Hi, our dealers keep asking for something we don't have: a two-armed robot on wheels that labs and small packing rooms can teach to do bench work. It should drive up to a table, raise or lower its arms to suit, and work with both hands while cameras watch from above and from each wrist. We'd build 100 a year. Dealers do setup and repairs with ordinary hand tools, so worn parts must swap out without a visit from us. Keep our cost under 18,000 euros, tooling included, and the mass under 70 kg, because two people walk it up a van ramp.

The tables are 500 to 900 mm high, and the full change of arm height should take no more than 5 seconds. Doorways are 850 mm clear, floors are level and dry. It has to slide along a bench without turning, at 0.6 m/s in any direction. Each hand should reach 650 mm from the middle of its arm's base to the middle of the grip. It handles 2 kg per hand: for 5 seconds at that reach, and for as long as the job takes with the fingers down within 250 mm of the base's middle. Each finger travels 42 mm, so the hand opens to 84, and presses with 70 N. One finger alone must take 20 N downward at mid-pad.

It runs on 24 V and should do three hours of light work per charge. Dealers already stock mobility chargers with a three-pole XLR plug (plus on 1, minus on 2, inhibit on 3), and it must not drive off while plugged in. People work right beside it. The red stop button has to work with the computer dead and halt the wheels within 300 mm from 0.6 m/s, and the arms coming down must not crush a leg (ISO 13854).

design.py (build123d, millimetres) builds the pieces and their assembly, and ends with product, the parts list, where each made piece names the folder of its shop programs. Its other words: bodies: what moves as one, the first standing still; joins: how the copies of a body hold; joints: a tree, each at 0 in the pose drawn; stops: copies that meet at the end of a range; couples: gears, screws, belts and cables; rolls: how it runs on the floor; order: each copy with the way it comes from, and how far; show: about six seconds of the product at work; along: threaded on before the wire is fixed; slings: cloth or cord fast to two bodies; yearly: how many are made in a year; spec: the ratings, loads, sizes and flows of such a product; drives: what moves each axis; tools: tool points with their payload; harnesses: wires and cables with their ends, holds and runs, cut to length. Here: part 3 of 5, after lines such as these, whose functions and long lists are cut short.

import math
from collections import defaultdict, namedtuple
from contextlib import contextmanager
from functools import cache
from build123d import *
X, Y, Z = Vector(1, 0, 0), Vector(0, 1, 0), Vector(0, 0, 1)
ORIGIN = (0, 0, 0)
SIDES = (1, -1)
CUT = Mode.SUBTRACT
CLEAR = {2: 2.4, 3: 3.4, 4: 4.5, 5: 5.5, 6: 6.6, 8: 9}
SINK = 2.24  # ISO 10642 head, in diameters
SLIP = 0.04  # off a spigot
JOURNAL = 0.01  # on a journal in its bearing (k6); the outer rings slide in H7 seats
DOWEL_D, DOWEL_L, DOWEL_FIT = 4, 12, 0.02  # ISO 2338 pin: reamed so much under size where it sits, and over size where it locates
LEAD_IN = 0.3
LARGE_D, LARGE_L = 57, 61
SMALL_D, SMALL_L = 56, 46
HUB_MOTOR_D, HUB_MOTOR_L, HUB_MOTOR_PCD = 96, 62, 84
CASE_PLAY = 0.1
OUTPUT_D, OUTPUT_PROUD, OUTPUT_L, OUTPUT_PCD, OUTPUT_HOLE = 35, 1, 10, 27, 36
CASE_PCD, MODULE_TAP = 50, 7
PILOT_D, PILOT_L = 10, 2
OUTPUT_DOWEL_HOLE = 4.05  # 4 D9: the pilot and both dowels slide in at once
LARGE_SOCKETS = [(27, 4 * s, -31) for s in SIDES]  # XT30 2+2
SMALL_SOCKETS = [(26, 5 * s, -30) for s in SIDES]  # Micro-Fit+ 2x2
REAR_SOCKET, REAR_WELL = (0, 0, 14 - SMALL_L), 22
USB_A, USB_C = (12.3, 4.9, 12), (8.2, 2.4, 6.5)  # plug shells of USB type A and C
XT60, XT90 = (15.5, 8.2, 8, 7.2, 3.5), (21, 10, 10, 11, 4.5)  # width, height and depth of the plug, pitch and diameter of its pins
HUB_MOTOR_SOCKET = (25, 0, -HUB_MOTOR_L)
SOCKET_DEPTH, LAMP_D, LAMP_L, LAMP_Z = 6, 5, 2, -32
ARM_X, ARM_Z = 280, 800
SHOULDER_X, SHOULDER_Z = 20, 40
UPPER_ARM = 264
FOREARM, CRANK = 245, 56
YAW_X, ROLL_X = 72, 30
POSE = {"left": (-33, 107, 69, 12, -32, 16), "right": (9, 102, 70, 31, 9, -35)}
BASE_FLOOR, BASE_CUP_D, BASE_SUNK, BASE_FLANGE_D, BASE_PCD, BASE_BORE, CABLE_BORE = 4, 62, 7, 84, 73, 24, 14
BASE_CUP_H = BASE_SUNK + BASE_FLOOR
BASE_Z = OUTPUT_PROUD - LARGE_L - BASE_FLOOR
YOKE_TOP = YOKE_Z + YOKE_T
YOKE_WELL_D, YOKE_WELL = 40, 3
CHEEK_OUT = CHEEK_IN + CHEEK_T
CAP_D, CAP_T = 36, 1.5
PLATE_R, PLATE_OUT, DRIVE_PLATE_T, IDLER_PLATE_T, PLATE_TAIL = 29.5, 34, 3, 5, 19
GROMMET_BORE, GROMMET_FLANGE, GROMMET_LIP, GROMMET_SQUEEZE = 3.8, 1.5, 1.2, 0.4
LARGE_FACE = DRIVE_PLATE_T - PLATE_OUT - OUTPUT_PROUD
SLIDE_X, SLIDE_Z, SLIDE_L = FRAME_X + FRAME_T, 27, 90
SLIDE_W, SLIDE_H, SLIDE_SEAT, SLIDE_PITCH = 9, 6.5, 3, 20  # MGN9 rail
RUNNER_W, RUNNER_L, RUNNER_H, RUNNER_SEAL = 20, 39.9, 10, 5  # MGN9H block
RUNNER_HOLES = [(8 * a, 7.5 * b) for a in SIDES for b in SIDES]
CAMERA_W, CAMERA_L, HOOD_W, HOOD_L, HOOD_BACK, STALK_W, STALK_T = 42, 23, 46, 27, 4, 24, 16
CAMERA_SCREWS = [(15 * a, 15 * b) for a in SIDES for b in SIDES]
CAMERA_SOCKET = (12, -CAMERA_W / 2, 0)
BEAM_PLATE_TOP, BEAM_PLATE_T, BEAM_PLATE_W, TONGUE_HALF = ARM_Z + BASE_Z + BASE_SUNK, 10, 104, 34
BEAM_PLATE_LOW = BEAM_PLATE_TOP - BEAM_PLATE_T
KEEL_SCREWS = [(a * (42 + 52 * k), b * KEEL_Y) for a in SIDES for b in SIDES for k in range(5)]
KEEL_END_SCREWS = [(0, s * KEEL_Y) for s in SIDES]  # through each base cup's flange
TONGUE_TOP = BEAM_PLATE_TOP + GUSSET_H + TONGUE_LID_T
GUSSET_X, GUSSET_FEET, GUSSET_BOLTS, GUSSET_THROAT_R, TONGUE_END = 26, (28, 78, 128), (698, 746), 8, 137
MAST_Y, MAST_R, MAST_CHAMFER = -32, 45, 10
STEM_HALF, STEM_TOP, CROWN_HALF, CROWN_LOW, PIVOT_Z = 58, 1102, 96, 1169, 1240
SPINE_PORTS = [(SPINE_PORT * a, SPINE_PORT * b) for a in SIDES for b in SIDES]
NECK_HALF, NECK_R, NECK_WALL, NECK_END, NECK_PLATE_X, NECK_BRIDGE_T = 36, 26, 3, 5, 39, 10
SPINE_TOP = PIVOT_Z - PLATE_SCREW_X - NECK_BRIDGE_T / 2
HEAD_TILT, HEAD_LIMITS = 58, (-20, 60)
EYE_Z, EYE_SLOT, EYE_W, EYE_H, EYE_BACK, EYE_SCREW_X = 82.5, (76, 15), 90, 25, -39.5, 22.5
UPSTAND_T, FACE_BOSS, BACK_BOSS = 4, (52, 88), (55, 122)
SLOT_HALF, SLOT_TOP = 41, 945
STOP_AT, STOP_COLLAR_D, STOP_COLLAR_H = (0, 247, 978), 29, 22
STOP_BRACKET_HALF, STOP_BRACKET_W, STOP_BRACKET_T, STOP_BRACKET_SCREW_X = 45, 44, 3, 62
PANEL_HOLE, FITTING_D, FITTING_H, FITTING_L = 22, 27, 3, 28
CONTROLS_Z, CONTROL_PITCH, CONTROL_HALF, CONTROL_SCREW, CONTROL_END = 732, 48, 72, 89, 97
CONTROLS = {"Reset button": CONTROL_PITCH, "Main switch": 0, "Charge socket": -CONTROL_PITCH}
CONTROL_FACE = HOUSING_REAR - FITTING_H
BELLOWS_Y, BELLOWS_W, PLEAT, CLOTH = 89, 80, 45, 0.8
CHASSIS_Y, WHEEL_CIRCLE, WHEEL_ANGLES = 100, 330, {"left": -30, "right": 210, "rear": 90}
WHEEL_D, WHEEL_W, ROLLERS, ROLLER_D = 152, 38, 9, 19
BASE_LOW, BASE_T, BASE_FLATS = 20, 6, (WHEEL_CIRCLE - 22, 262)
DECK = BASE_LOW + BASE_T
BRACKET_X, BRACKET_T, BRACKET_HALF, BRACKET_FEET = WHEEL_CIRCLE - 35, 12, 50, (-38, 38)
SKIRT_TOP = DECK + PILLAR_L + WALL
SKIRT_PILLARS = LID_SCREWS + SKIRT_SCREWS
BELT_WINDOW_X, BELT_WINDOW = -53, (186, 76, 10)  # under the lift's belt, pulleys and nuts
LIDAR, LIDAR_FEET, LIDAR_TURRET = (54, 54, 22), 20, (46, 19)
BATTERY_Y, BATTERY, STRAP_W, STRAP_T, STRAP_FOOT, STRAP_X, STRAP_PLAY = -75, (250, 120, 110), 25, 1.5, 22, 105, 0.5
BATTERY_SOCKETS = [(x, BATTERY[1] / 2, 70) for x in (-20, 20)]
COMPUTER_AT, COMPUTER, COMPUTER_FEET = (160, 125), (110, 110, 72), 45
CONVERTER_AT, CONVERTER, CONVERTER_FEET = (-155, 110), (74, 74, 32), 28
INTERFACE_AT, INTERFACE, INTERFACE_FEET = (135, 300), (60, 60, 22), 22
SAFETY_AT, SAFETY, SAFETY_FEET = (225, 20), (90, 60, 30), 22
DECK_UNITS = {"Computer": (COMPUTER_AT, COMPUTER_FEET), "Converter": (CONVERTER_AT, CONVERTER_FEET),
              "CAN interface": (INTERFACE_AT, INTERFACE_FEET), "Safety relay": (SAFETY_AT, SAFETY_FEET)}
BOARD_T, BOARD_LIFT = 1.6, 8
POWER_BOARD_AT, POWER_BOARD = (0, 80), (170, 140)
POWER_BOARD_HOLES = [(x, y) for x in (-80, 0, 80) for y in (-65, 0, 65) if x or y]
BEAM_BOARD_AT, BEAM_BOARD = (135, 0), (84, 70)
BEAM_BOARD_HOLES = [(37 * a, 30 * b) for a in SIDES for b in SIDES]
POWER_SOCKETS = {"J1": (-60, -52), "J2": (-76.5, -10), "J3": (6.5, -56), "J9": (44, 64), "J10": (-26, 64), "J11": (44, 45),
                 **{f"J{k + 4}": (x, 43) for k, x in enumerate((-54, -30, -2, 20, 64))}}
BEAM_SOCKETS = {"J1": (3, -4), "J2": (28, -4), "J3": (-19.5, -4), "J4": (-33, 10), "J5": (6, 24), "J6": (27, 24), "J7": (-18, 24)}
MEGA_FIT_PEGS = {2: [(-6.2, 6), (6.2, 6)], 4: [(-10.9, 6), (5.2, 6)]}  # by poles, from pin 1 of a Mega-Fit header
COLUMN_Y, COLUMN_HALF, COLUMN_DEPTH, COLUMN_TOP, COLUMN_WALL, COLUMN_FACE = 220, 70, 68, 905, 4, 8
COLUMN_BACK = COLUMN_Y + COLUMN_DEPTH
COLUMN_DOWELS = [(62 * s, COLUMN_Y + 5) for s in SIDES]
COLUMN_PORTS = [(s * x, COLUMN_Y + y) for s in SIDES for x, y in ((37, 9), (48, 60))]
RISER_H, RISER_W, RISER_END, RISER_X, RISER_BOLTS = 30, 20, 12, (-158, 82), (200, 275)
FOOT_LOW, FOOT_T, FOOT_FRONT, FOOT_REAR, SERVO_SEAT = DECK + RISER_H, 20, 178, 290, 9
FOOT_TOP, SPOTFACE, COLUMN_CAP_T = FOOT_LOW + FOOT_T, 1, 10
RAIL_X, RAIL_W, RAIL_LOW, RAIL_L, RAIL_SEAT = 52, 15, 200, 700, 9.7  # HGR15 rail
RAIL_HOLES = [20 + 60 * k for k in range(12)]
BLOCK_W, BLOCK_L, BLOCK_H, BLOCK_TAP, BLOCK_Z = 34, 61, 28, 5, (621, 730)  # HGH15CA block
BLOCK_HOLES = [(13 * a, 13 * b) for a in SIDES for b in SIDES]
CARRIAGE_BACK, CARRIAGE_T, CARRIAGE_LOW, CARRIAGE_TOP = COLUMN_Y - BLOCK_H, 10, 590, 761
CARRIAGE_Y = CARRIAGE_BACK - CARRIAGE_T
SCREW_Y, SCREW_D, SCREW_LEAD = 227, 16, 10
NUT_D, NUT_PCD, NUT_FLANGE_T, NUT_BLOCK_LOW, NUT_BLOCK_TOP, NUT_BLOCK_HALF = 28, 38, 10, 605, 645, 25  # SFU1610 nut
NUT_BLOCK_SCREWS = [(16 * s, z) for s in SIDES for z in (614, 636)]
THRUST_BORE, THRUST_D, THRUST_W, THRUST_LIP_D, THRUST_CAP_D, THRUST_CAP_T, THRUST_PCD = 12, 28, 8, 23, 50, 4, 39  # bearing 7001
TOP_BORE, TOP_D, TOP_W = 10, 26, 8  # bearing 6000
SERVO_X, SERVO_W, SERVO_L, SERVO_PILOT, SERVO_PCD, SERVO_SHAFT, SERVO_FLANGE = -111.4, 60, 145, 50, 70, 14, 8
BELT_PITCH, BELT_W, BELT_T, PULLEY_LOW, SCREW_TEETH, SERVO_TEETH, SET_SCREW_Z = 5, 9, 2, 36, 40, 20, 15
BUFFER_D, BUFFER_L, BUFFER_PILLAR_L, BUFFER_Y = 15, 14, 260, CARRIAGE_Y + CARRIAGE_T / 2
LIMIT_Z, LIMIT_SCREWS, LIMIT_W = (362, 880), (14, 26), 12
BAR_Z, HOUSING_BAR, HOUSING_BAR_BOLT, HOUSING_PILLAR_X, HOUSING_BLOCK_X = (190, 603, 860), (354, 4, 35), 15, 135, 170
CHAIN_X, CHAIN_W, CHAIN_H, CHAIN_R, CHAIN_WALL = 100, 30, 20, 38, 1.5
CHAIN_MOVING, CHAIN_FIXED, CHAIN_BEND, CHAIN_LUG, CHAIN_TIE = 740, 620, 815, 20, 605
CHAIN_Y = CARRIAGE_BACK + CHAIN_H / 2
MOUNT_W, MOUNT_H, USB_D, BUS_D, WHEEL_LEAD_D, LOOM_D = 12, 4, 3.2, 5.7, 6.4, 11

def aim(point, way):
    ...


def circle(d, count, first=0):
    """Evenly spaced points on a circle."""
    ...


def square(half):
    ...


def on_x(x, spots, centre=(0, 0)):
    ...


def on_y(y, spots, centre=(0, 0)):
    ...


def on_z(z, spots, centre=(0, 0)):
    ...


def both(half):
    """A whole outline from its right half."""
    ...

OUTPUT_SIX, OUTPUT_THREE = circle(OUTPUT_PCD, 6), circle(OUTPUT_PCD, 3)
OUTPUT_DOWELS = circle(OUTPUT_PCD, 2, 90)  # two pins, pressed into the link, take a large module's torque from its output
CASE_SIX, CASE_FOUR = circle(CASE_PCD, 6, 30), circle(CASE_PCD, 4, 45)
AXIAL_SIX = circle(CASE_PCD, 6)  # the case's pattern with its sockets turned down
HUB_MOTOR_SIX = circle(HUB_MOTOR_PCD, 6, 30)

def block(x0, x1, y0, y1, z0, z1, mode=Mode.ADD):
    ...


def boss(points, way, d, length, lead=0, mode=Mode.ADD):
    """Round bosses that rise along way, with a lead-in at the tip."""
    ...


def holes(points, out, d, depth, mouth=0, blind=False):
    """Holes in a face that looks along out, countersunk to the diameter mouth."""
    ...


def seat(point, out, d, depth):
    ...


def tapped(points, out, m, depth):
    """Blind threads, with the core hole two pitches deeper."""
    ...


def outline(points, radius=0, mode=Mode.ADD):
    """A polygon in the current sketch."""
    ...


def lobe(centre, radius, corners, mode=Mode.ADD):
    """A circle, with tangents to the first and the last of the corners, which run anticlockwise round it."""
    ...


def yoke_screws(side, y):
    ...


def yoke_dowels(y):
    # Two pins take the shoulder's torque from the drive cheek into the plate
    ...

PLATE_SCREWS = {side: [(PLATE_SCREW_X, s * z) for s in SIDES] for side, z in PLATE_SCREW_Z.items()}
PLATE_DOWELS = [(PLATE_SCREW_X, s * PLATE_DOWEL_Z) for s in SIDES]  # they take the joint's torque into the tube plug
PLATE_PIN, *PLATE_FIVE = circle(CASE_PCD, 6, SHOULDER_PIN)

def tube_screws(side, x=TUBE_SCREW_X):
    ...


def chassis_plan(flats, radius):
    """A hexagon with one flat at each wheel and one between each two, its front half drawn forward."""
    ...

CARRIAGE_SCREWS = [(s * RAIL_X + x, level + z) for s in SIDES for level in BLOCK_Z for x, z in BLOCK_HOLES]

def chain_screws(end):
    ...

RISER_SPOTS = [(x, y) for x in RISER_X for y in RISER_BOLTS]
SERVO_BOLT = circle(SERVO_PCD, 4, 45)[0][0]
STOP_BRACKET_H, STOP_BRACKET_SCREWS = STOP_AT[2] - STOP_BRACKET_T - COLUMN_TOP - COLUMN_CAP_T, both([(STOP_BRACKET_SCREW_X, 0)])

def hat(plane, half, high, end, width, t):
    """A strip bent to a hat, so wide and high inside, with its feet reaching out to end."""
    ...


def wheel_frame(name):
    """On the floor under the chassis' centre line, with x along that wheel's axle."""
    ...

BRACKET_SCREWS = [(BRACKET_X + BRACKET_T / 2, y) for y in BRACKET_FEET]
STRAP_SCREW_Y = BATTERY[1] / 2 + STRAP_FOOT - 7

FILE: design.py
BATTERY_STOPS = [(s * (BATTERY[0] / 2 + 4), BATTERY_Y) for s in SIDES]  # screw heads at the battery's ends


def make_base_plate():
    feet = [(wheel_frame(name) * Pos(x, y, DECK)).position for name in WHEEL_ANGLES for x, y in BRACKET_SCREWS]
    with BuildPart() as plate:
        extrude(Pos(0, 0, BASE_LOW) * chassis_plan(BASE_FLATS, 40), BASE_T)
        with BuildSketch(Plane.XY.offset(BASE_LOW)):
            with Locations((BELT_WINDOW_X, SCREW_Y)):
                RectangleRounded(*BELT_WINDOW)
        extrude(amount=BASE_T, mode=CUT)
        holes(feet, Z, CLEAR[6], BASE_T)
        holes(on_z(DECK, RISER_SPOTS), Z, 6, BASE_T)
        holes(on_z(DECK, SKIRT_PILLARS), Z, CLEAR[5], BASE_T)
        holes([(a * STRAP_X, BATTERY_Y + b * STRAP_SCREW_Y, DECK) for a in SIDES for b in SIDES], Z, 4, BASE_T)
        holes(on_z(DECK, BATTERY_STOPS), Z, 4, BASE_T)
        holes(on_z(DECK, POWER_BOARD_HOLES, POWER_BOARD_AT), Z, 3, BASE_T)
        for centre, half in DECK_UNITS.values():
            holes(on_z(DECK, square(half)[::3], centre), Z, CLEAR[4], BASE_T)
    return plate.part


def make_wheel_bracket():
    with BuildPart() as bracket:
        with BuildSketch(Plane.YZ.offset(BRACKET_X)):
            lobe((0, WHEEL_D / 2), BRACKET_HALF - 1, [(-BRACKET_HALF, DECK), (BRACKET_HALF, DECK)])
        extrude(amount=BRACKET_T)
        face, screws = BRACKET_X + BRACKET_T, [(y, z) for z, y in HUB_MOTOR_SIX]
        seat((face, 0, WHEEL_D / 2), X, 60, BRACKET_T)
        holes(on_x(face, screws, (0, WHEEL_D / 2)), X, CLEAR[4], BRACKET_T)
        holes(on_x(face, screws, (0, WHEEL_D / 2)), X, 7.5, BRACKET_T / 2)
        tapped(on_z(DECK, BRACKET_SCREWS), -Z, 6, 16)
    return bracket.part


def make_battery_strap():
    with BuildPart() as strap:
        hat(Plane.YZ, BATTERY[1] / 2 + STRAP_PLAY, BATTERY[2], BATTERY[1] / 2 + STRAP_FOOT, STRAP_W, STRAP_T)
        holes([(0, s * STRAP_SCREW_Y, STRAP_T) for s in SIDES], Z, CLEAR[4], STRAP_T)
    return strap.part


def board(size, spots, headers):
    with BuildPart() as laminate:
        with BuildSketch():
            Rectangle(*size)
        extrude(amount=BOARD_T)
        holes(on_z(0, spots), -Z, 3.2, BOARD_T)
        for at, poles in headers:
            holes(on_z(0, MEGA_FIT_PEGS[poles], at), -Z, 3, BOARD_T)
    return laminate.part


def make_power_board():
    return board(POWER_BOARD, POWER_BOARD_HOLES, [(POWER_SOCKETS["J5"], 2), (POWER_SOCKETS["J8"], 4)])


def make_beam_board():
    return board(BEAM_BOARD, BEAM_BOARD_HOLES, [(BEAM_SOCKETS["J1"], 4), (BEAM_SOCKETS["J2"], 2), (BEAM_SOCKETS["J3"], 2)])


# Bought parts


@cache
def make_screw(kind, d, length):
    """The origin lies under the head (on top of a countersunk or set screw); the shank points to -z."""
    with BuildPart() as screw:
        boss([ORIGIN], -Z, d, length, 0.12 * d)
        top = {"Cap": d, "Button": 0.55 * d, "Tapping": 0.8 * d}.get(kind, 0)
        if kind == "Cap":
            boss([ORIGIN], Z, {2: 3.8, 3: 5.5, 4: 7, 5: 8.5, 6: 10, 8: 13}[d], top, 0.1 * d)
        elif kind == "Countersunk":
            Cone(d / 2, SINK * d / 2, (SINK - 1) * d / 2, align=(Align.CENTER, Align.CENTER, Align.MAX))
        elif kind != "Set":
            boss([ORIGIN], Z, 1.9 * d, top, 0.4 * d)
        with BuildSketch(Plane.XY.offset(top)):
            RegularPolygon((0.45 if kind == "Cap" else 0.33) * d, 6)
        extrude(amount=-0.4 * d, mode=CUT)
    return screw.part


def socket(points, out, row, width, height, depth=SOCKET_DEPTH):
    with Locations(*[Plane(p, x_dir=row, z_dir=out).location for p in points]):
        Box(width + 0.2, height + 0.2, 2 * depth, mode=CUT)


def xt_socket(point, out, size):
    width, height, depth, pitch, pin = size
    socket([point], out, X, width, height, depth)
    boss([Vector(point) + s * pitch / 2 * X for s in SIDES], -out, pin, depth)


def terminal_socket(point, out, row, poles):
    """For a pluggable terminal block of 3.81 pitch."""
    socket([point], out, row, 3.81 * poles + 0.8, 11)


def module_case(d, length):
    """The parts that the large and the small joint module's cases share."""
    boss([(0, 0, -OUTPUT_PROUD)], -Z, d - CASE_PLAY, length - OUTPUT_PROUD, 0.5)
    holes([ORIGIN], Z, OUTPUT_D + 0.1, OUTPUT_L)
    holes(on_z(-OUTPUT_PROUD, CASE_SIX), Z, 3, MODULE_TAP)
    holes(on_z(-length, CASE_FOUR), -Z, 3, MODULE_TAP)


def make_large_module_case():
    with BuildPart() as case:
        module_case(LARGE_D, LARGE_L)
        x, _, z = LARGE_SOCKETS[0]
        block(x, LARGE_D, -10, 10, z - 12, z + 12, CUT)
        socket(LARGE_SOCKETS, X, Z, 20.2, 5.2)
        holes([(0, -LARGE_D / 2, LAMP_Z)], -Y, LAMP_D, LAMP_L + 0.2)
    return case.part


def make_small_module_case():
    with BuildPart() as case:
        module_case(SMALL_D, SMALL_L)
        x, _, z = SMALL_SOCKETS[0]
        block(x, SMALL_D, -12, 12, z - 5, z + 5, CUT)
        socket(SMALL_SOCKETS, X, Y, 6.9, 6.9)
        boss([REAR_SOCKET], -Z, REAR_WELL, SMALL_L, mode=CUT)
        socket([REAR_SOCKET], -Z, Y, 6.9, 6.9)
        holes([(0, SMALL_D / 2, LAMP_Z)], Y, LAMP_D, LAMP_L + 0.2)
    return case.part


@cache
def make_module_output(m=3):
    with BuildPart() as flange:
        boss([ORIGIN], -Z, OUTPUT_D - SLIP, OUTPUT_L)
        seat(ORIGIN, Z, PILOT_D, OUTPUT_L)
        holes(on_z(0, OUTPUT_SIX), Z, m, MODULE_TAP)
    return flange.part


def make_large_module_output():
    with BuildPart() as flange:
        add(make_module_output())
        holes(on_z(0, OUTPUT_DOWELS), Z, OUTPUT_DOWEL_HOLE, MODULE_TAP)
    return flange.part


@cache
def make_module_lamp():
    with BuildPart() as lamp:
        boss([(0, 0, -0.2)], -Z, LAMP_D, LAMP_L)
    return lamp.part


def make_wheel_module_case():
    with BuildPart() as case:
        boss([(0, 0, -OUTPUT_PROUD)], -Z, HUB_MOTOR_D, HUB_MOTOR_L - OUTPUT_PROUD, 2)
        holes([ORIGIN], Z, OUTPUT_D + 0.1, OUTPUT_L)
        holes(on_z(-OUTPUT_PROUD, HUB_MOTOR_SIX), Z, 4, MODULE_TAP)
        socket([HUB_MOTOR_SOCKET], -Z, Y, 13.8, 9.6, 9)  # Mini-Fit 2x3
    return case.part


WHEEL_MID, WHEEL_WEB = WHEEL_CIRCLE - BRACKET_X - OUTPUT_PROUD, 10


def make_omni_wheel():
    """Two staggered rows of barrel rollers; z = 0 is the hub's face."""
    # The rollers spin on their own axles; they are drawn as one with the hub
    rim, half = WHEEL_D / 2, 16
    axle = rim - ROLLER_D / 2
    with BuildPart() as roller:
        with BuildSketch():
            Circle(rim)
            with Locations((rim, 0)):
                Rectangle(ROLLER_D, 2 * half, mode=Mode.INTERSECT)
        revolve(axis=Axis((axle, 0, 0), Y))
    with BuildPart() as wheel:
        boss([ORIGIN], Z, 44, WHEEL_MID)
        boss([ORIGIN], -Z, PILOT_D - SLIP, PILOT_L, LEAD_IN)
        boss([(0, 0, WHEEL_MID - 14)], Z, 2 * axle - 2, 28)
        for s in SIDES:
            with Locations((0, 0, WHEEL_MID + s * (WHEEL_W - ROLLER_D + 1) / 2)):
                with PolarLocations(0, ROLLERS, (s + 1) * 90 / ROLLERS):
                    add(roller.part)
        boss([(0, 0, WHEEL_WEB)], Z, 38, WHEEL_W + WHEEL_MID, mode=CUT)
        holes(on_z(0, OUTPUT_SIX), -Z, CLEAR[4], WHEEL_WEB)
    return wheel.part


@cache
def make_sleeve(bore, d, length):
    """A bearing's ring, or a spacer."""
    with BuildPart() as sleeve:
        boss([ORIGIN], Z, d, length)
        holes([ORIGIN], -Z, bore, length)
    return sleeve.part


def make_jaw_rail():
    with BuildPart() as rail:
        block(0, SLIDE_H, -SLIDE_L / 2, SLIDE_L / 2, -SLIDE_W / 2, SLIDE_W / 2)
        for s in SIDES:
            block(4, 5, -SLIDE_L, SLIDE_L, s * (SLIDE_W / 2 - 0.6), s * SLIDE_W, CUT)
        spots = [(SLIDE_H, k * SLIDE_PITCH, 0) for k in range(-2, 3)]
        holes(spots, X, 3.5, SLIDE_H)
        holes(spots, X, 6, SLIDE_H - SLIDE_SEAT)
    return rail.part


def make_jaw_block():
    with BuildPart() as runner:
        block(2, RUNNER_H, RUNNER_SEAL - RUNNER_L / 2, RUNNER_L / 2 - RUNNER_SEAL, -RUNNER_W / 2, RUNNER_W / 2)
        block(2, RUNNER_H - 0.4, -RUNNER_L / 2, RUNNER_L / 2, 0.4 - RUNNER_W / 2, RUNNER_W / 2 - 0.4)  # end seals, with their screws
        for s in SIDES:
            holes([(6, s * RUNNER_L / 2, 7 * k) for k in SIDES], s * Y, 2.4, 0.5)
        block(0, SLIDE_H + 0.03, -RUNNER_L, RUNNER_L, -SLIDE_W / 2 - 0.03, SLIDE_W / 2 + 0.03, CUT)
        for s in SIDES:
            block(4.03, 4.97, -RUNNER_L / 2, RUNNER_L / 2, s * (SLIDE_W / 2 - 0.57), s * SLIDE_W)
        holes(on_x(RUNNER_H, RUNNER_HOLES), X, 3, 3)
    return runner.part


def make_lift_rail():
    with BuildPart() as rail:
        block(-RAIL_W / 2, RAIL_W / 2, -RAIL_W, 0, 0, RAIL_L)
        for s in SIDES:
            block(s * (RAIL_W / 2 - 2), s * RAIL_W, -10, -6, 0, RAIL_L, CUT)
        spots = [(0, -RAIL_W, z) for z in RAIL_HOLES]
        holes(spots, -Y, CLEAR[4], RAIL_W)
        holes(spots, -Y, 7.5, RAIL_W - RAIL_SEAT)
    return rail.part


def make_lift_block():
    with BuildPart() as runner:
        block(-BLOCK_W / 2, BLOCK_W / 2, -BLOCK_H, -4.3, -BLOCK_L / 2, BLOCK_L / 2)
        block(-RAIL_W / 2 - 0.03, RAIL_W / 2 + 0.03, -RAIL_W - 0.03, 0, -BLOCK_L, BLOCK_L, CUT)
        for s in SIDES:
            block(s * (RAIL_W / 2 - 1.97), s * RAIL_W, -9.97, -6.03, -BLOCK_L / 2, BLOCK_L / 2)
        holes(on_y(-BLOCK_H, BLOCK_HOLES), -Y, 4, BLOCK_TAP)
    return runner.part


def make_ball_screw():
    with BuildPart() as screw:
        boss([(0, 0, FOOT_TOP)], Z, SCREW_D, COLUMN_TOP - FOOT_TOP)
        boss([(0, 0, COLUMN_TOP)], Z, TOP_BORE + JOURNAL, TOP_W, LEAD_IN)
        boss([(0, 0, FOOT_TOP)], -Z, THRUST_BORE, FOOT_TOP - PULLEY_LOW - 1, LEAD_IN)
        boss([(0, 0, PULLEY_LOW + 1)], -Z, 10, 8, LEAD_IN)
        block(-SCREW_D, SCREW_D, -SCREW_D, 1 - THRUST_BORE / 2, PULLEY_LOW + SET_SCREW_Z - 4, PULLEY_LOW + SET_SCREW_Z + 4, CUT)
    return screw.part


def make_ball_nut():
    with BuildPart() as nut:
        with BuildSketch():
            Circle(24)
            Rectangle(48, 40, mode=Mode.INTERSECT)
        extrude(amount=NUT_FLANGE_T)
        boss([ORIGIN], -Z, NUT_D - SLIP, 47, 0.5)
        holes([(0, 0, NUT_FLANGE_T)], Z, SCREW_D + 0.1, 57)
        holes(on_z(0, circle(NUT_PCD, 4, 45)), -Z, CLEAR[5], NUT_FLANGE_T)
    return nut.part


def make_nut(d, flats, height):
    with BuildPart() as nut:
        with BuildSketch():
            RegularPolygon(flats / 2, 6, major_radius=False)
            Circle(d / 2, mode=CUT)
        extrude(amount=height)
    return nut.part


def make_dowel_pin():
    with BuildPart() as pin:
        boss([ORIGIN], Z, DOWEL_D, DOWEL_L, LEAD_IN)
    return pin.part


def pulley_d(teeth):
    return teeth * BELT_PITCH / math.pi


def pulley(teeth, bore):
    """A flanged HTD pulley, with a set screw in its hub."""
    # Pulleys and belt are toothed; they are drawn smooth at the pitch line
    boss([ORIGIN, (0, 0, BELT_W + 2)], Z, pulley_d(teeth) + 5, 1)
    boss([ORIGIN], Z, pulley_d(teeth), BELT_W + 2)
    boss([ORIGIN], Z, 26, SET_SCREW_Z + 3.5)
    if teeth == SCREW_TEETH:  # its nose bears on the thrust bearing's inner ring
        boss([ORIGIN], Z, SCREW_D, FOOT_TOP - 2 * THRUST_W - PULLEY_LOW)
    holes([ORIGIN], -Z, bore, RISER_H)
    holes([(0, 0, SET_SCREW_Z)], Y, 4, 14)


def make_screw_pulley():
    with BuildPart() as wheel:
        pulley(SCREW_TEETH, THRUST_BORE)
    return wheel.part


def make_servo_pulley():
    with BuildPart() as wheel:
        pulley(SERVO_TEETH, SERVO_SHAFT)
    return wheel.part


def make_belt():
    large, small = pulley_d(SCREW_TEETH) / 2, pulley_d(SERVO_TEETH) / 2
    sin = (large - small) / -SERVO_X
    cos = math.sqrt(1 - sin * sin)
    with BuildPart() as belt:
        for more, mode in ((BELT_T, Mode.ADD), (0, CUT)):
            a, b = large + more, small + more
            with BuildSketch():
                with BuildLine():
                    ThreePointArc((-a * sin, -a * cos), (a, 0), (-a * sin, a * cos))
                    ThreePointArc((SERVO_X - b * sin, b * cos), (SERVO_X - b, 0), (SERVO_X - b * sin, -b * cos))
                    for s in SIDES:
                        Line((-a * sin, s * a * cos), (SERVO_X - b * sin, s * b * cos))
                make_face()
            extrude(amount=BELT_W, dir=Z, mode=mode)
    return belt.part


SERVO_SOCKETS = {"power": (-10, SERVO_W / 2, 60), "signals": (-10, SERVO_W / 2, 80), "limits": (0, 15, SERVO_L)}


def make_servo_case():
    with BuildPart() as case:
        with BuildSketch():
            RectangleRounded(SERVO_W, SERVO_W, 4)
        extrude(amount=SERVO_L)
        boss([ORIGIN], -Z, SERVO_PILOT - SLIP, 3, LEAD_IN)
        boss(on_z(SERVO_FLANGE, circle(SERVO_PCD + 6, 4, 45)), Z, 17, SERVO_L, mode=CUT)
        holes(on_z(0, circle(SERVO_PCD, 4, 45)), -Z, CLEAR[5], SERVO_FLANGE)
        holes([(0, 0, -3)], -Z, SERVO_SHAFT + 0.1, 33)
        socket([SERVO_SOCKETS["power"]], Y, X, 12.7, 7.3, 11)  # Mega-Fit 2x1
        socket([SERVO_SOCKETS["signals"]], Y, X, 6.9, 6.9)  # Micro-Fit 2x2
        socket([SERVO_SOCKETS["limits"]], Z, X, 14, 5)
    return case.part


def make_servo_shaft():
    flat = PULLEY_LOW + SET_SCREW_Z - FOOT_LOW - SERVO_SEAT
    with BuildPart() as shaft:
        boss([(0, 0, 30)], -Z, SERVO_SHAFT, 60, 0.5)
        block(-SERVO_SHAFT, SERVO_SHAFT, -SERVO_SHAFT, 1 - SERVO_SHAFT / 2, flat - 4, flat + 4, CUT)
    return shaft.part


def make_buffer():
    with BuildPart() as buffer:
        boss([ORIGIN], Z, BUFFER_D, BUFFER_L, 1)
        boss([ORIGIN], -Z, 5, 10, 0.5)
    return buffer.part


LIMIT_LEAD = (-LIMIT_W / 2, 32, 0)


def make_limit_switch():
    with BuildPart() as switch:
        block(-LIMIT_W, 0, 2 - BLOCK_H, LIMIT_LEAD[1], -LIMIT_W / 2, LIMIT_W / 2)
        holes([(0, y, 0) for y in LIMIT_SCREWS], X, CLEAR[3], LIMIT_W)
    return switch.part


def make_energy_chain():
    """It stands with its bend on top, and has a lug at each end."""
    # Its hinged links are drawn as one duct
    def run(half):
        with BuildSketch(Plane.YZ.offset(CHAIN_X)) as side:
            with Locations((CHAIN_Y + CHAIN_R, CHAIN_BEND)):
                Circle(CHAIN_R + half)
                Circle(CHAIN_R - half, mode=CUT)
                Rectangle(4 * CHAIN_R, 2 * CHAIN_R, align=(Align.CENTER, Align.MAX), mode=CUT)
            for y, end in ((CHAIN_Y, CHAIN_MOVING), (CHAIN_Y + 2 * CHAIN_R, CHAIN_FIXED)):
                with Locations((y, end)):
                    Rectangle(2 * half, CHAIN_BEND - end, align=(Align.CENTER, Align.MIN))
        return side.sketch

    with BuildPart() as chain:
        extrude(run(CHAIN_H / 2), CHAIN_W / 2, both=True)
        extrude(run(CHAIN_H / 2 - CHAIN_WALL), CHAIN_W / 2 - CHAIN_WALL, both=True, mode=CUT)
        for y, end in ((CARRIAGE_BACK, CHAIN_MOVING), (COLUMN_BACK - CHAIN_WALL, CHAIN_FIXED)):
            block(CHAIN_X - CHAIN_W / 2, CHAIN_X + CHAIN_W / 2, y, y + CHAIN_WALL, end - CHAIN_LUG, end)
            holes(on_y(y, chain_screws(end)), -Y, CLEAR[3], CHAIN_WALL)
    return chain.part


def bellows(low, high, pleats):
    """Pleated cloth with a flat end leaf above and below."""
    rise = (high - low - CLOTH) / (2 * pleats)
    depth = math.sqrt(PLEAT ** 2 - rise ** 2)
    thick = CLOTH * PLEAT / rise
    folds = [(BELLOWS_Y + depth * (k % 2), low + CLOTH / 2 + k * rise) for k in range(2 * pleats + 1)]
    with BuildPart() as cover:
        with BuildSketch(Plane.YZ):
            outline(folds + [(y + thick, z) for y, z in reversed(folds)])
            with Locations((BELLOWS_Y, low), (BELLOWS_Y, high - CLOTH)):
                Rectangle(PLEAT, CLOTH, align=Align.MIN)
        extrude(amount=BELLOWS_W / 2, both=True)
    return cover.part


def make_upper_bellows():
    return bellows(TONGUE_TOP, SLOT_TOP - 2, 7)


def make_lower_bellows():
    return bellows(SKIRT_TOP, BEAM_PLATE_LOW, 10)


def make_stop_button():
    with BuildPart() as button:
        boss([(0, 0, STOP_COLLAR_H + 4)], Z, 40, 11)
        fillet(button.edges().sort_by(Axis.Z)[-1], 7)
        boss([(0, 0, STOP_COLLAR_H)], Z, 20, 4)
    return button.part


STOP_TERMINALS = (0, 7, -40)


def make_stop_switch():
    with BuildPart() as switch:
        boss([ORIGIN], Z, STOP_COLLAR_D, STOP_COLLAR_H, 1)
        boss([ORIGIN], -Z, PANEL_HOLE, 48)
        block(-PANEL_HOLE, PANEL_HOLE, STOP_TERMINALS[1], PANEL_HOLE, -48, -20, CUT)
    return switch.part


CONTROL_TERMINALS = (0, 7, -21)
XLR_SHELL, XLR_INSERT, XLR_DEPTH, XLR_PCD, XLR_PIN = 19.2, 15.7, 14, 8.1, 2.4  # three-pole XLR socket, IEC 61076-2-103


def panel_fitting(side_terminals=False):
    boss([ORIGIN], Z, FITTING_D, FITTING_H, 0.5)
    boss([ORIGIN], -Z, PANEL_HOLE, FITTING_L)
    if side_terminals:
        block(-PANEL_HOLE, PANEL_HOLE, CONTROL_TERMINALS[1], PANEL_HOLE, -FITTING_L, -FITTING_L / 2, CUT)


def make_main_switch():
    with BuildPart() as switch:
        panel_fitting(side_terminals=True)
        block(-3, 3, -11, 11, FITTING_H, 15)  # the turning knob is drawn as one with its body
    return switch.part


def make_reset_button():
    with BuildPart() as button:
        panel_fitting(side_terminals=True)
        boss([(0, 0, FITTING_H)], Z, 18, 1.5, 0.5)  # the cap is drawn as one with its body
    return button.part


def make_charge_socket():
    """Its contacts are sleeves, sunk in the insert."""
    with BuildPart() as inlet:
        panel_fitting(side_terminals=True)
        with BuildSketch(Plane.XY.offset(FITTING_H)):
            Circle(XLR_SHELL / 2)
            Circle(XLR_INSERT / 2, mode=CUT)
            with Locations(*circle(XLR_PCD, 4, 90)[:3]):
                Circle(XLR_PIN / 2)
        extrude(amount=-XLR_DEPTH, mode=CUT)
    return inlet.part


def make_charge_flap():
    with BuildPart() as flap:
        boss([(0, 0, FITTING_H)], Z, PANEL_HOLE + 1, 2, 0.5)
        boss([(PANEL_HOLE / 2, -5, FITTING_H + 2)], Y, 3.6, 10)  # knuckle
        block(-FITTING_D / 2, -PANEL_HOLE / 2 + 2, -3, 3, FITTING_H + 1.5, FITTING_H + 3)  # tab for a finger
    return flap.part


def make_usb_coupler():
    with BuildPart() as coupler:
        panel_fitting()
        socket([(0, 0, FITTING_H), (0, 0, -FITTING_L)], Z, X, *USB_A)
    return coupler.part


def cased(size, feet):
    """A unit in a case with rounded corners, with two threads underneath."""
    with BuildPart() as unit:
        with BuildSketch():
            RectangleRounded(size[0], size[1], 4)
        extrude(amount=size[2])
        holes(on_z(0, square(feet)[::3]), -Z, 4, MODULE_TAP)
    return unit.part

def make_battery():
    with BuildPart() as pack:
        Box(*BATTERY, align=(Align.CENTER, Align.CENTER, Align.MIN))
        fillet(pack.edges().filter_by(Axis.X), 4)
        for point, size in zip(BATTERY_SOCKETS, (XT90, XT60)):
            xt_socket(point, Y, size)
    return pack.part


COMPUTER_USB = {name: ((x, COMPUTER[1] / 2, z), Y, X) for name, x, z in (("head", -36, 14), ("interface", -12, 14), ("rear lidar", 36, 14), ("left", 30, 50))}
COMPUTER_USB |= {"right": ((-COMPUTER[0] / 2, 12, 60), -X, Y), "front lidar": ((2, -COMPUTER[1] / 2, 55), -Y, X)}
COMPUTER_INLET = (-COMPUTER[0] / 2, 35, 55)
COMPUTER_INPUT = ((30, -COMPUTER[1] / 2, 55), -Y, X, 2)
SAFETY_SOCKETS = {"board": ((-SAFETY[0] / 2, 0, SAFETY[2] / 2), -X, Y, 12), "stop": ((-10, 18, SAFETY[2]), Z, X, 4),
                  "signal": ((-15, -15, SAFETY[2]), Z, X, 2), "reset": ((28, -15, SAFETY[2]), Z, X, 5)}
CONVERTER_SOCKETS = [(20, y, CONVERTER[2]) for y in (-15, 15)]
INTERFACE_USB, INTERFACE_CAN = (0, 15, INTERFACE[2]), (0, -15, INTERFACE[2])


def make_computer():
    with BuildPart() as unit:
        add(cased(COMPUTER, COMPUTER_FEET))
        for at, out, row in COMPUTER_USB.values():
            socket([at], out, row, *USB_A)
        socket([COMPUTER_INLET], -X, Y, 10.2, 5.2)
        terminal_socket(*COMPUTER_INPUT)
        with Locations((0, 0, COMPUTER[2])):
            with GridLocations(8, 0, 11, 1):
                Box(4, 90, 4, mode=CUT)
    return unit.part


def make_converter():
    with BuildPart() as unit:
        add(cased(CONVERTER, CONVERTER_FEET))
        socket(CONVERTER_SOCKETS, Z, Y, 10.2, 5.2)
    return unit.part


def make_can_interface():
    with BuildPart() as unit:
        add(cased(INTERFACE, INTERFACE_FEET))
        socket([INTERFACE_USB], Z, X, *USB_C)
        socket([INTERFACE_CAN], Z, X, 19.8, 5.7)
    return unit.part


def make_safety_relay():
    with BuildPart() as unit:
        add(cased(SAFETY, SAFETY_FEET))
        for terminals in SAFETY_SOCKETS.values():
            terminal_socket(*terminals)
    return unit.part


def make_lidar():
    with BuildPart() as unit:
        add(cased(LIDAR, LIDAR_FEET))
        boss([(0, 0, LIDAR[2])], Z, *LIDAR_TURRET, 2)
        socket([ORIGIN], -Z, X, *USB_C)
    return unit.part


def make_head_camera():
    with BuildPart() as camera:
        with BuildSketch(Plane.XZ):
            RectangleRounded(EYE_W, EYE_H, 10)
        extrude(amount=EYE_H)
        holes([(x, -EYE_H, 0) for x in (-30, -15, 5, 30)], -Y, 9, 1)
        holes(on_y(0, both([(EYE_SCREW_X, 0)])), Y, 3, 5)
        socket([ORIGIN], Y, X, *USB_C)
    return camera.part


def make_wrist_camera():
    with BuildPart() as camera:
        with BuildSketch(Plane.YZ.offset(HOOD_BACK)):
            RectangleRounded(CAMERA_W, CAMERA_W, 5)
        extrude(amount=CAMERA_L)
        holes(on_x(HOOD_BACK + CAMERA_L, both([(9, 0)])), X, 10, 1)
        holes(on_x(HOOD_BACK, CAMERA_SCREWS), -X, 2, 5)
        socket([CAMERA_SOCKET], -Y, X, *USB_C)
    return camera.part


def make_grommet(hole, wall):
    """The wall lies in a groove between its flange and its inner lip."""
    # It is slit, and closes round the finished lead; the slit is left out
    with BuildPart() as bush:
        boss([ORIGIN], Z, hole + 3, GROMMET_FLANGE, 0.5)
        boss([ORIGIN], -Z, hole + GROMMET_SQUEEZE, wall)
        boss([(0, 0, -wall)], -Z, hole + 2 * GROMMET_LIP, 2 * GROMMET_LIP, GROMMET_LIP + 0.2)
        holes([(0, 0, GROMMET_FLANGE)], Z, GROMMET_BORE, GROMMET_FLANGE + wall + 2 * GROMMET_LIP)
    return bush.part


def make_cable_holder():
    level = MOUNT_H + USB_D / 2
    with BuildPart() as holder:
        boss([ORIGIN], Z, MOUNT_W, 2)
        boss([ORIGIN], Z, 8, level + 3.5, 1)
        holes([(-MOUNT_W / 2, 0, level)], -X, USB_D, MOUNT_W)
        block(-MOUNT_W, MOUNT_W, -0.3, 0.3, level, MOUNT_W, CUT)
    return holder.part


def make_tie_mount():
    with BuildPart() as mount:
        block(-MOUNT_W / 2, MOUNT_W / 2, -MOUNT_W / 2, MOUNT_W / 2, 0, 1.2)
        block(-3.5, 3.5, -2, 2, 1.2, MOUNT_H)
        block(-2, 2, -2, 2, 1.2, MOUNT_H - 1.2, CUT)
    return mount.part


# Assembly: each copy's place, its body, and the step at which it is put in


def spot(frame, point=ORIGIN):
    return [round(v, 4) for v in (frame * Pos(Vector(point))).position]


def heading(frame, way):
    return [round(v, 7) for v in (frame * Pos(Vector(way).normalized())).position - frame.position]


def facing(point, out, along):
    """A place with its z along out and its x along along."""
    return Plane(point, x_dir=along, z_dir=out).location


class Bench:
    """Keeps the places, bodies, joins and order as the robot is put together."""

    def __init__(self):
        self.places, self.bodies, self.joins, self.order, self.named = defaultdict(list), defaultdict(list), [], [], {}
        self.on("chassis")

    def on(self, body, frame=Pos()):
        self.body, self.frame = body, frame

    def copy(self, piece, at=Pos(), body=None):
        self.places[piece].append(self.frame * at)
        name = f"{piece}-{len(self.places[piece])}"
        self.bodies[body or self.body].append(name)
        return name

    def place(self, name):
        piece, _, number = self.named.get(name, name).rpartition("-")
        return self.places[piece][int(number) - 1]

    def step(self, names, way, travel):
        self.order.append({"put": names, "from": heading(self.frame, way), "travel": travel} if self.order else {"put": names})
        return names

    def put(self, piece, way, at=Pos(), travel=40, body=None, join=None):
        name = self.step([self.copy(piece, at, body)], way, travel)[0]
        if join:
            self.joins.append([name, *join])
        return name

    def several(self, piece, way, places, travel=40, join=None):
        names = self.step([self.copy(piece, at) for at in places], way, travel)
        self.joins += [[name, *join] for name in names if join]
        return names

    def screws(self, size, points, out, clear=12):
        kind, thread = size.split()
        return self.several(f"{kind} screw {thread}", out, [aim(p, out) for p in points], float(thread.partition("x")[2]) + clear)

    @contextmanager
    def group(self, name, way, travel):
        outer, self.order, frame = self.order, [], self.frame
        yield
        outer += [{"group": name, "steps": self.order}, {"put": [f"@{name}"], "from": heading(frame, way), "travel": travel}]
        self.order = outer

    def module(self, joint, size, at, way, output_body, output_place, travel=60):
        """A joint module: its case on the present body, its output on the other."""
        parts = [self.copy(f"{size} module case", at), self.copy(f"{size} module output", self.frame.inverse() * output_place, output_body)]
        if size != "Wheel":
            side, d = (-1, LARGE_D) if size == "Large" else (1, SMALL_D)
            parts.append(self.copy(f"{size} module lamp", at * aim((0, side * d / 2, LAMP_Z), side * Y)))
        self.named[joint], self.named[joint + " output"] = self.step(parts, way, travel)[:2]

    def bearing(self, kind, at, way, outer_body, inner_body=None, journal=None):
        _, inner = self.step([self.copy(f"{kind} bearing outer", at, outer_body), self.copy(f"{kind} bearing inner", at, inner_body)], way, 50)
        if journal:
            self.joins.append([inner, journal, "press"])

    def grommet(self, name, host, point, out, piece="Grommet"):
        self.named[name] = self.put(piece, out, aim(point, out), 15, join=(host, "snap"))

    def dowels(self, host, points, out):
        """Presses pins into the host until their ends stand at the points."""
        self.several("Dowel pin", out, [aim(p, -out) for p in points], 20, (host, "press"))


bench, forearm_ties = Bench(), {}
HEAD = Pos(0, MAST_Y, PIVOT_Z) * Rot(HEAD_TILT, 0, 0)
LINKS = ["yoke", "upper arm", "forearm", "wrist bracket", "wrist", "gripper"]
ARM_AXES = [Z, Y, -Y, Y, Z, X]


def arm_frames(arm):
    """The frames of the six links as the arm stands."""
    q = POSE[arm]
    moves = [Pos(ARM_X if arm == "left" else -ARM_X, 0, ARM_Z) * Rot(0, 0, q[0] - 90),
             Pos(SHOULDER_X, 0, SHOULDER_Z) * Rot(0, q[1] - 180, 0), Pos(UPPER_ARM, 0, 0) * Rot(0, 180 - q[2], 0),
             Pos(FOREARM, 0, CRANK) * Rot(0, q[3], 0), Pos(YAW_X, 0, 0) * Rot(0, 0, q[4]), Pos(ROLL_X, 0, 0) * Rot(q[5], 0, 0)]
    frames = moves[:1]
    for move in moves[1:]:
        frames.append(frames[-1] * move)
    return frames


def links(arm):
    return [(f"{arm} {link}", frame) for link, frame in zip(LINKS, arm_frames(arm))]


def fit_chassis():
    bench.put("Base plate", Z)
    for name in WHEEL_ANGLES:
        frame, axle = wheel_frame(name), facing((BRACKET_X + OUTPUT_PROUD, 0, WHEEL_D / 2), X, Z)
        bench.on("chassis", frame)
        with bench.group(f"{name} wheel set", Z, 60):
            bench.put("Wheel bracket", Z)
            bench.module(f"{name} wheel", "Wheel", axle, -X, f"{name} wheel", frame * axle)
            bench.on("chassis", frame * axle)
            bench.screws("Cap M4x12", on_z(BRACKET_T / 2 - OUTPUT_PROUD, HUB_MOTOR_SIX), Z)
            bench.on(f"{name} wheel", frame * axle)
            bench.put("Omni wheel", Z)
            bench.screws("Cap M4x16", on_z(WHEEL_WEB, OUTPUT_SIX), Z)
        bench.on("chassis", frame)
        bench.screws("Cap M6x20", on_z(BASE_LOW, BRACKET_SCREWS), -Z)
    bench.on("chassis")
    bench.several("Pillar", Z, [Pos(p) for p in on_z(DECK, SKIRT_PILLARS)])
    bench.screws("Cap M5x16", on_z(BASE_LOW, SKIRT_PILLARS), -Z)
    for piece, (centre, half) in DECK_UNITS.items():
        bench.put(piece, Z, Pos(*centre, DECK))
        bench.screws("Cap M4x12", on_z(BASE_LOW, square(half)[::3], centre), -Z)
    fit_board("Power board", POWER_BOARD_AT, DECK, POWER_BOARD_HOLES)
    bench.screws("Cap M4x6", on_z(DECK, BATTERY_STOPS), Z)
    bench.put("Battery", Z, Pos(0, BATTERY_Y, DECK))
    bench.several("Battery strap", Z, [Pos(s * STRAP_X, BATTERY_Y, DECK) for s in SIDES], 120)
    bench.screws("Cap M4x8", [(a * STRAP_X, BATTERY_Y + b * STRAP_SCREW_Y, DECK + STRAP_T) for a in SIDES for b in SIDES], Z)


def fit_board(piece, centre, level, spots):
    bench.several("Board spacer", Z, [Pos(p) for p in on_z(level, spots, centre)])
    bench.put(piece, Z, Pos(*centre, level + BOARD_LIFT))
    bench.screws("Cap M3x16", on_z(level + BOARD_LIFT + BOARD_T, spots, centre), Z)


def fit_lift():
    spindle, motor = Pos(0, SCREW_Y, 0), Pos(SERVO_X, SCREW_Y, FOOT_LOW + SERVO_SEAT)
    with bench.group("lift", Z, 150):
        bench.put("Column foot", Z)
        for k in (2, 1):
            bench.bearing("Thrust", spindle * Pos(0, 0, FOOT_TOP - k * THRUST_W), Z, "chassis", "lift screw")
        bench.put("Bearing cap", Z, spindle * Pos(0, 0, FOOT_TOP))
        bench.screws("Cap M4x12", on_z(FOOT_TOP + THRUST_CAP_T, circle(THRUST_PCD, 4, 45), (0, SCREW_Y)), Z)
        with bench.group("column", Z, 40):
            column = bench.put("Column", Z)
            bench.dowels(column, on_z(FOOT_TOP - DOWEL_L / 2, COLUMN_DOWELS), -Z)
            bench.dowels(column, on_z(COLUMN_TOP + DOWEL_L / 2, COLUMN_DOWELS), Z)
        bench.screws("Cap M8x30", on_z(FOOT_LOW + FOOT_T / 2, COLUMN_PORTS), -Z)
        bench.put("Buffer pillar", Z, Pos(0, BUFFER_Y, FOOT_TOP))
        bench.screws("Cap M5x20", [(0, BUFFER_Y, FOOT_LOW + FOOT_T / 2)], -Z)
        bench.put("Buffer", Z, Pos(0, BUFFER_Y, FOOT_TOP + BUFFER_PILLAR_L))
        bench.several("Lift rail", -Y, [Pos(s * RAIL_X, COLUMN_Y, RAIL_LOW) for s in SIDES])
        bench.screws("Cap M4x16", [(s * RAIL_X, COLUMN_Y - RAIL_SEAT, RAIL_LOW + z) for s in SIDES for z in RAIL_HOLES], -Y)
        bench.on("carriage")
        for z in BLOCK_Z:
            bench.several("Lift block", Z, [Pos(s * RAIL_X, COLUMN_Y, z) for s in SIDES], 280)
        with bench.group("ball screw", Z, 900):
            bench.step([bench.copy("Ball screw", spindle, "lift screw"), bench.copy("Ball nut", spindle * Pos(0, 0, NUT_BLOCK_TOP))], Z, 0)
            bench.put("Nut block", -Z, spindle, 700)
            bench.screws("Cap M5x20", on_z(NUT_BLOCK_TOP + NUT_FLANGE_T, circle(NUT_PCD, 4, 45), (0, SCREW_Y)), Z)
        bench.on("chassis")
        bench.step([bench.copy("Servo case", motor), bench.copy("Servo shaft", motor, "lift rotor")], Z, 60)
        bench.several("Nut bar", -Z, [Pos(SERVO_X + s * SERVO_BOLT, SCREW_Y, FOOT_LOW) for s in SIDES])
        bench.screws("Cap M5x25", on_z(FOOT_LOW + SERVO_SEAT + SERVO_FLANGE, square(SERVO_BOLT), (SERVO_X, SCREW_Y)), Z)
        for body, piece, x, shaft in (("lift screw", "Screw pulley", 0, THRUST_BORE), ("lift rotor", "Servo pulley", SERVO_X, SERVO_SHAFT)):
            bench.on(body, Pos(x, SCREW_Y, PULLEY_LOW))
            bench.put(piece, -Z)
            bench.screws("Set M4x6", [(0, 1 - shaft / 2 - 6, SET_SCREW_Z)], -Y)
        bench.on("chassis")
        bench.put("Lock nut", -Z, spindle * Pos(0, 0, PULLEY_LOW - 5), body="lift screw")
        # The endless belt goes over the flanges while the servo is slid inward, and is then tightened
        bench.order.append({"put": [bench.copy("Belt", spindle * Pos(0, 0, PULLEY_LOW + 1.5))], "in_place": "wound"})
        bench.bearing("Top", spindle * Pos(0, 0, COLUMN_TOP), Z, "chassis", "lift screw", "Ball screw-1")
        with bench.group("column cap", Z, 40):
            bench.put("Column cap", Z)
            bench.put("Buffer", -Z, aim((0, BUFFER_Y, COLUMN_TOP), -Z))
        bench.screws("Cap M8x30", on_z(COLUMN_TOP + COLUMN_CAP_T, COLUMN_PORTS), Z)
        bench.put("Stop bracket", Z, Pos(*STOP_AT[:2], COLUMN_TOP + COLUMN_CAP_T))
        bench.screws("Button M5x12", on_z(COLUMN_TOP + COLUMN_CAP_T + STOP_BRACKET_T, STOP_BRACKET_SCREWS, STOP_AT), Z)
        bench.several("Limit switch", -X, [Pos(-COLUMN_HALF, COLUMN_Y, z) for z in LIMIT_Z])
        bench.screws("Cap M3x16", [(-COLUMN_HALF - LIMIT_W, COLUMN_Y + y, z) for y in LIMIT_SCREWS for z in LIMIT_Z], -X)
        bench.several("Foot riser", -Z, [Pos(x, 0, DECK) for x in RISER_X])
    for x, size, level in zip(RISER_X, ("Cap M6x45", "Cap M6x55"), (FOOT_LOW + SERVO_SEAT, FOOT_TOP - SPOTFACE)):
        bench.screws(size, [(x, y, level) for y in RISER_BOLTS], Z)
    for z in BAR_Z:
        with bench.group(f"housing bar at {z}", Y, 40):
            bench.put("Housing bar", Y, Pos(0, COLUMN_BACK, z))
            bench.several("Housing pillar", Y, [aim(p, Y) for p in on_y(COLUMN_BACK + HOUSING_BAR[1], both([(HOUSING_PILLAR_X, z)]))])
            bench.screws("Button M5x12", on_y(COLUMN_BACK, both([(HOUSING_PILLAR_X, z)])), -Y)
        bench.screws("Cap M4x8", on_y(COLUMN_BACK + HOUSING_BAR[1], both([(HOUSING_BAR_BOLT, z)])), Y)


def fit_controls():
    with bench.group("controls", Y, 60):
        bench.put("Control bracket", Y, facing((0, COLUMN_BACK, CONTROLS_Z), Y, Z))
        for piece, z in CONTROLS.items():
            place = facing((0, CONTROL_FACE, CONTROLS_Z + z), Y, -Z if piece == "Main switch" else Z)
            parts = [piece, "Charge flap"] if piece == "Charge socket" else [piece]
            bench.step([bench.copy(part, place) for part in parts], Y, 40)
            bench.put("Panel nut", -Y, place * Pos(0, 0, -STOP_BRACKET_T), 45)
    bench.screws("Cap M4x8", [(0, COLUMN_BACK + STOP_BRACKET_T, CONTROLS_Z + s * CONTROL_SCREW) for s in SIDES], Y)


def fit_carriage():
    bench.on("carriage")
    with bench.group("carriage", -Y, 80):
        bench.put("Carriage plate", Y)
        bench.several("Gusset", -Y, [Pos(s * GUSSET_X, 0, 0) for s in SIDES])
        bench.screws("Cap M5x20", on_y(CARRIAGE_BACK, both([(GUSSET_X, z) for z in GUSSET_BOLTS])), Y)
    bench.screws("Cap M4x14", on_y(CARRIAGE_Y, CARRIAGE_SCREWS), -Y)
    bench.screws("Cap M5x20", on_y(CARRIAGE_Y, NUT_BLOCK_SCREWS), -Y)
    bench.put("Beam plate", -Z, travel=70)
    bench.screws("Countersunk M5x20", on_z(BEAM_PLATE_LOW, both([(GUSSET_X, y) for y in GUSSET_FEET])), -Z)
    # The chain is bent into place by hand
    bench.order.append({"put": [bench.copy("Energy chain", body="chassis")], "in_place": "threaded"})
    bench.screws("Button M3x6", on_y(CARRIAGE_BACK + CHAIN_WALL, chain_screws(CHAIN_MOVING)), Y)
    bench.put("Mast spine", Z, Pos(0, MAST_Y, 0))
    bench.screws("Cap M5x20", on_z(BEAM_PLATE_LOW, SPINE_PORTS, (0, MAST_Y)), -Z)
    bench.put("Beam keel", -Z)
    bench.screws("Cap M4x20", on_z(BEAM_PLATE_TOP, KEEL_SCREWS), Z)
    fit_board("Beam board", BEAM_BOARD_AT, BEAM_PLATE_TOP, BEAM_BOARD_HOLES)
    bench.on("chassis")
    bench.screws("Button M3x6", on_y(COLUMN_BACK - CHAIN_WALL, chain_screws(CHAIN_FIXED)), -Y)


def fit_head():
    bench.on("carriage", Pos(0, MAST_Y, 0))
    bench.put("Neck bridge", Z, Pos(0, 0, SPINE_TOP))
    bench.screws("Cap M5x16", on_z(SPINE_TOP + NECK_BRIDGE_T / 2, SPINE_PORTS), Z)
    # The head hangs between the same two side plates as the upper arm's modules.
    pivot, output = Pos(0, MAST_Y, PIVOT_Z), (NECK_PLATE_X + DRIVE_PLATE_T - OUTPUT_PROUD, 0, 0)
    tails = {side: [(y, -x) for x, y in spots] for side, spots in PLATE_SCREWS.items()}
    bench.on("carriage", pivot)
    with bench.group("neck", Z, 60):
        bench.put("Drive plate", X, facing((NECK_PLATE_X + PLATE_OUT, 0, 0), -Y, -Z))
        bench.module("head", "Small", facing(output, -X, -Z), X, "head", HEAD * facing(output, -X, Y))
        bench.screws("Countersunk M3x8", on_x(NECK_PLATE_X, AXIAL_SIX[:-1]), -X)
        bench.screws("Button M3x8", on_x(NECK_PLATE_X, AXIAL_SIX[-1:]), -X)
        bench.on("head", HEAD)
        neck = bench.put("Neck", -X)
        bench.several("Cap screw M3x16", -X, [aim(p, -X) for p in on_x(NECK_HALF - NECK_END, OUTPUT_THREE)], 90)
        stub = bench.put("Neck stub", -X, aim((-NECK_HALF, 0, 0), -X), join=(neck, "glue"))
        bench.put("Head camera", -Y, Pos(0, EYE_BACK, EYE_Z))
        bench.screws("Cap M3x8", on_y(EYE_BACK + UPSTAND_T, both([(EYE_SCREW_X, EYE_Z)])), Y)
    bench.on("carriage", pivot)
    bench.screws("Cap M3x8", on_x(NECK_PLATE_X + DRIVE_PLATE_T, tails[-1]), X)
    bench.put("Idler plate", -X, facing((PLATE_OUT - NECK_PLATE_X - IDLER_PLATE_T, 0, 0), Y, -Z))
    bench.screws("Countersunk M3x10", on_x(-NECK_PLATE_X - IDLER_PLATE_T, tails[1]), -X)
    bench.bearing("Idler", aim((-NECK_PLATE_X - IDLER_PLATE_T, 0, 0), X), -X, "carriage", "head", stub)


def fit_shoulder(arm):
    (yoke, f1), (upper, f2), (fore, f3) = links(arm)[:3]
    bench.on("carriage", Pos(f1.position) * Rot(0, 0, 180 if arm == "left" else 0))
    with bench.group(f"{arm} base", Z, 60):
        bench.put("Base cup", Z, Pos(0, 0, BASE_Z))
        bench.module(f"{arm} J1", "Large", Pos(0, 0, OUTPUT_PROUD), Z, yoke, f1 * Pos(0, 0, OUTPUT_PROUD))
        bench.screws("Countersunk M3x10", on_z(BASE_Z, CASE_FOUR), -Z)
    bench.screws("Button M5x12", on_z(BASE_Z + BASE_CUP_H, circle(BASE_PCD, 4, 45)), Z)
    bench.screws("Cap M4x25", on_z(BASE_Z + BASE_CUP_H, KEEL_END_SCREWS), Z)
    bench.on("carriage", Pos(f1.position))
    bench.named[f"{arm} J1 pin"], = bench.screws("Cap M3x6", [(0, CASE_PCD / 2, 0)], Z)
    bench.on(yoke, f1)
    with bench.group(yoke, Z, 40):
        plate = bench.named[f"{arm} J1 track"] = bench.put("Shoulder plate", Z)
        bench.dowels(plate, yoke_dowels(CHEEK_OUT), -Y)
        bench.dowels(plate, on_z(YOKE_TOP - YOKE_WELL, OUTPUT_DOWELS), Z)
    bench.screws("Countersunk M3x12", on_z(YOKE_TOP - YOKE_WELL, OUTPUT_SIX), Z)
    face = facing((0, LARGE_FACE, 0), -Y, X)
    bench.on(upper, f2)
    with bench.group(upper, X, 60):
        tube = bench.named[f"{arm} upper tube"] = bench.put("Upper arm tube", X)
        for joint, end, body, place in (("J2", f2, yoke, f1 * Pos(SHOULDER_X, 0, SHOULDER_Z)), ("J3", f2 * Pos(UPPER_ARM, 0, 0) * Rot(0, 180, 0), fore, f3)):
            bench.on(upper, end)
            end_plug = bench.put("Tube plug", -X, join=(tube, "glue"))
            for s in SIDES:
                bench.screws("Button M3x6", tube_screws(s), s * Z)
            bench.dowels(end_plug, on_y(-PLATE_OUT, PLATE_DOWELS), -Y)
            bench.put("Drive plate", -Y)
            bench.screws("Countersunk M3x8", on_y(-PLATE_OUT, PLATE_SCREWS[-1]), -Y)
            bench.module(f"{arm} {joint}", "Large", face, Y, body, place * face)
            bench.screws("Countersunk M3x8", on_y(-PLATE_OUT, PLATE_FIVE), -Y)
            bench.named[f"{arm} {joint} pin"], = bench.screws("Cap M3x8", on_y(-PLATE_OUT, [PLATE_PIN]), -Y)
            bench.put("Idler plate", Y)
            bench.screws("Countersunk M3x10", on_y(PLATE_OUT, CASE_FOUR + PLATE_SCREWS[1]), Y)
    bench.on(yoke, f1)
    bench.named[f"{arm} J2 track"] = fit_drive_cheek(arm, "Shoulder drive cheek", SHOULDER_X, SHOULDER_Z)
    bench.screws("Countersunk M3x12", yoke_screws(-1, CHEEK_OUT) + on_y(-CHEEK_OUT, OUTPUT_SIX, (SHOULDER_X, SHOULDER_Z)), -Y)
    fit_cap((SHOULDER_X, -CHEEK_OUT, SHOULDER_Z))
    fit_idler_cheek(arm, "Shoulder idler cheek", SHOULDER_X, SHOULDER_Z)
    bench.screws("Countersunk M3x12", yoke_screws(1, CHEEK_OUT), Y)


def fit_drive_cheek(arm, piece, x=0, z=0):
    group = f"{arm} {piece.lower()}"
    with bench.group(group, -Y, 40):
        cheek = bench.put(piece, -Y)
        bench.dowels(cheek, on_y(-CHEEK_OUT, OUTPUT_DOWELS, (x, z)), -Y)
    bench.named[group] = f"@{group}"
    return cheek


def fit_idler_cheek(arm, piece, x=0, z=0):
    with bench.group(f"{arm} {piece.lower()}", Y, 40):
        bench.bearing("Idler", aim((x, PLATE_OUT, z), -Y), -Y, f"{arm} upper arm", journal=bench.put(piece, Y))


def fit_cap(point):
    bench.put("Joint cap", -Y, aim(point, -Y))
    bench.screws("Button M3x6", [Vector(point) - Y * CAP_T], -Y)
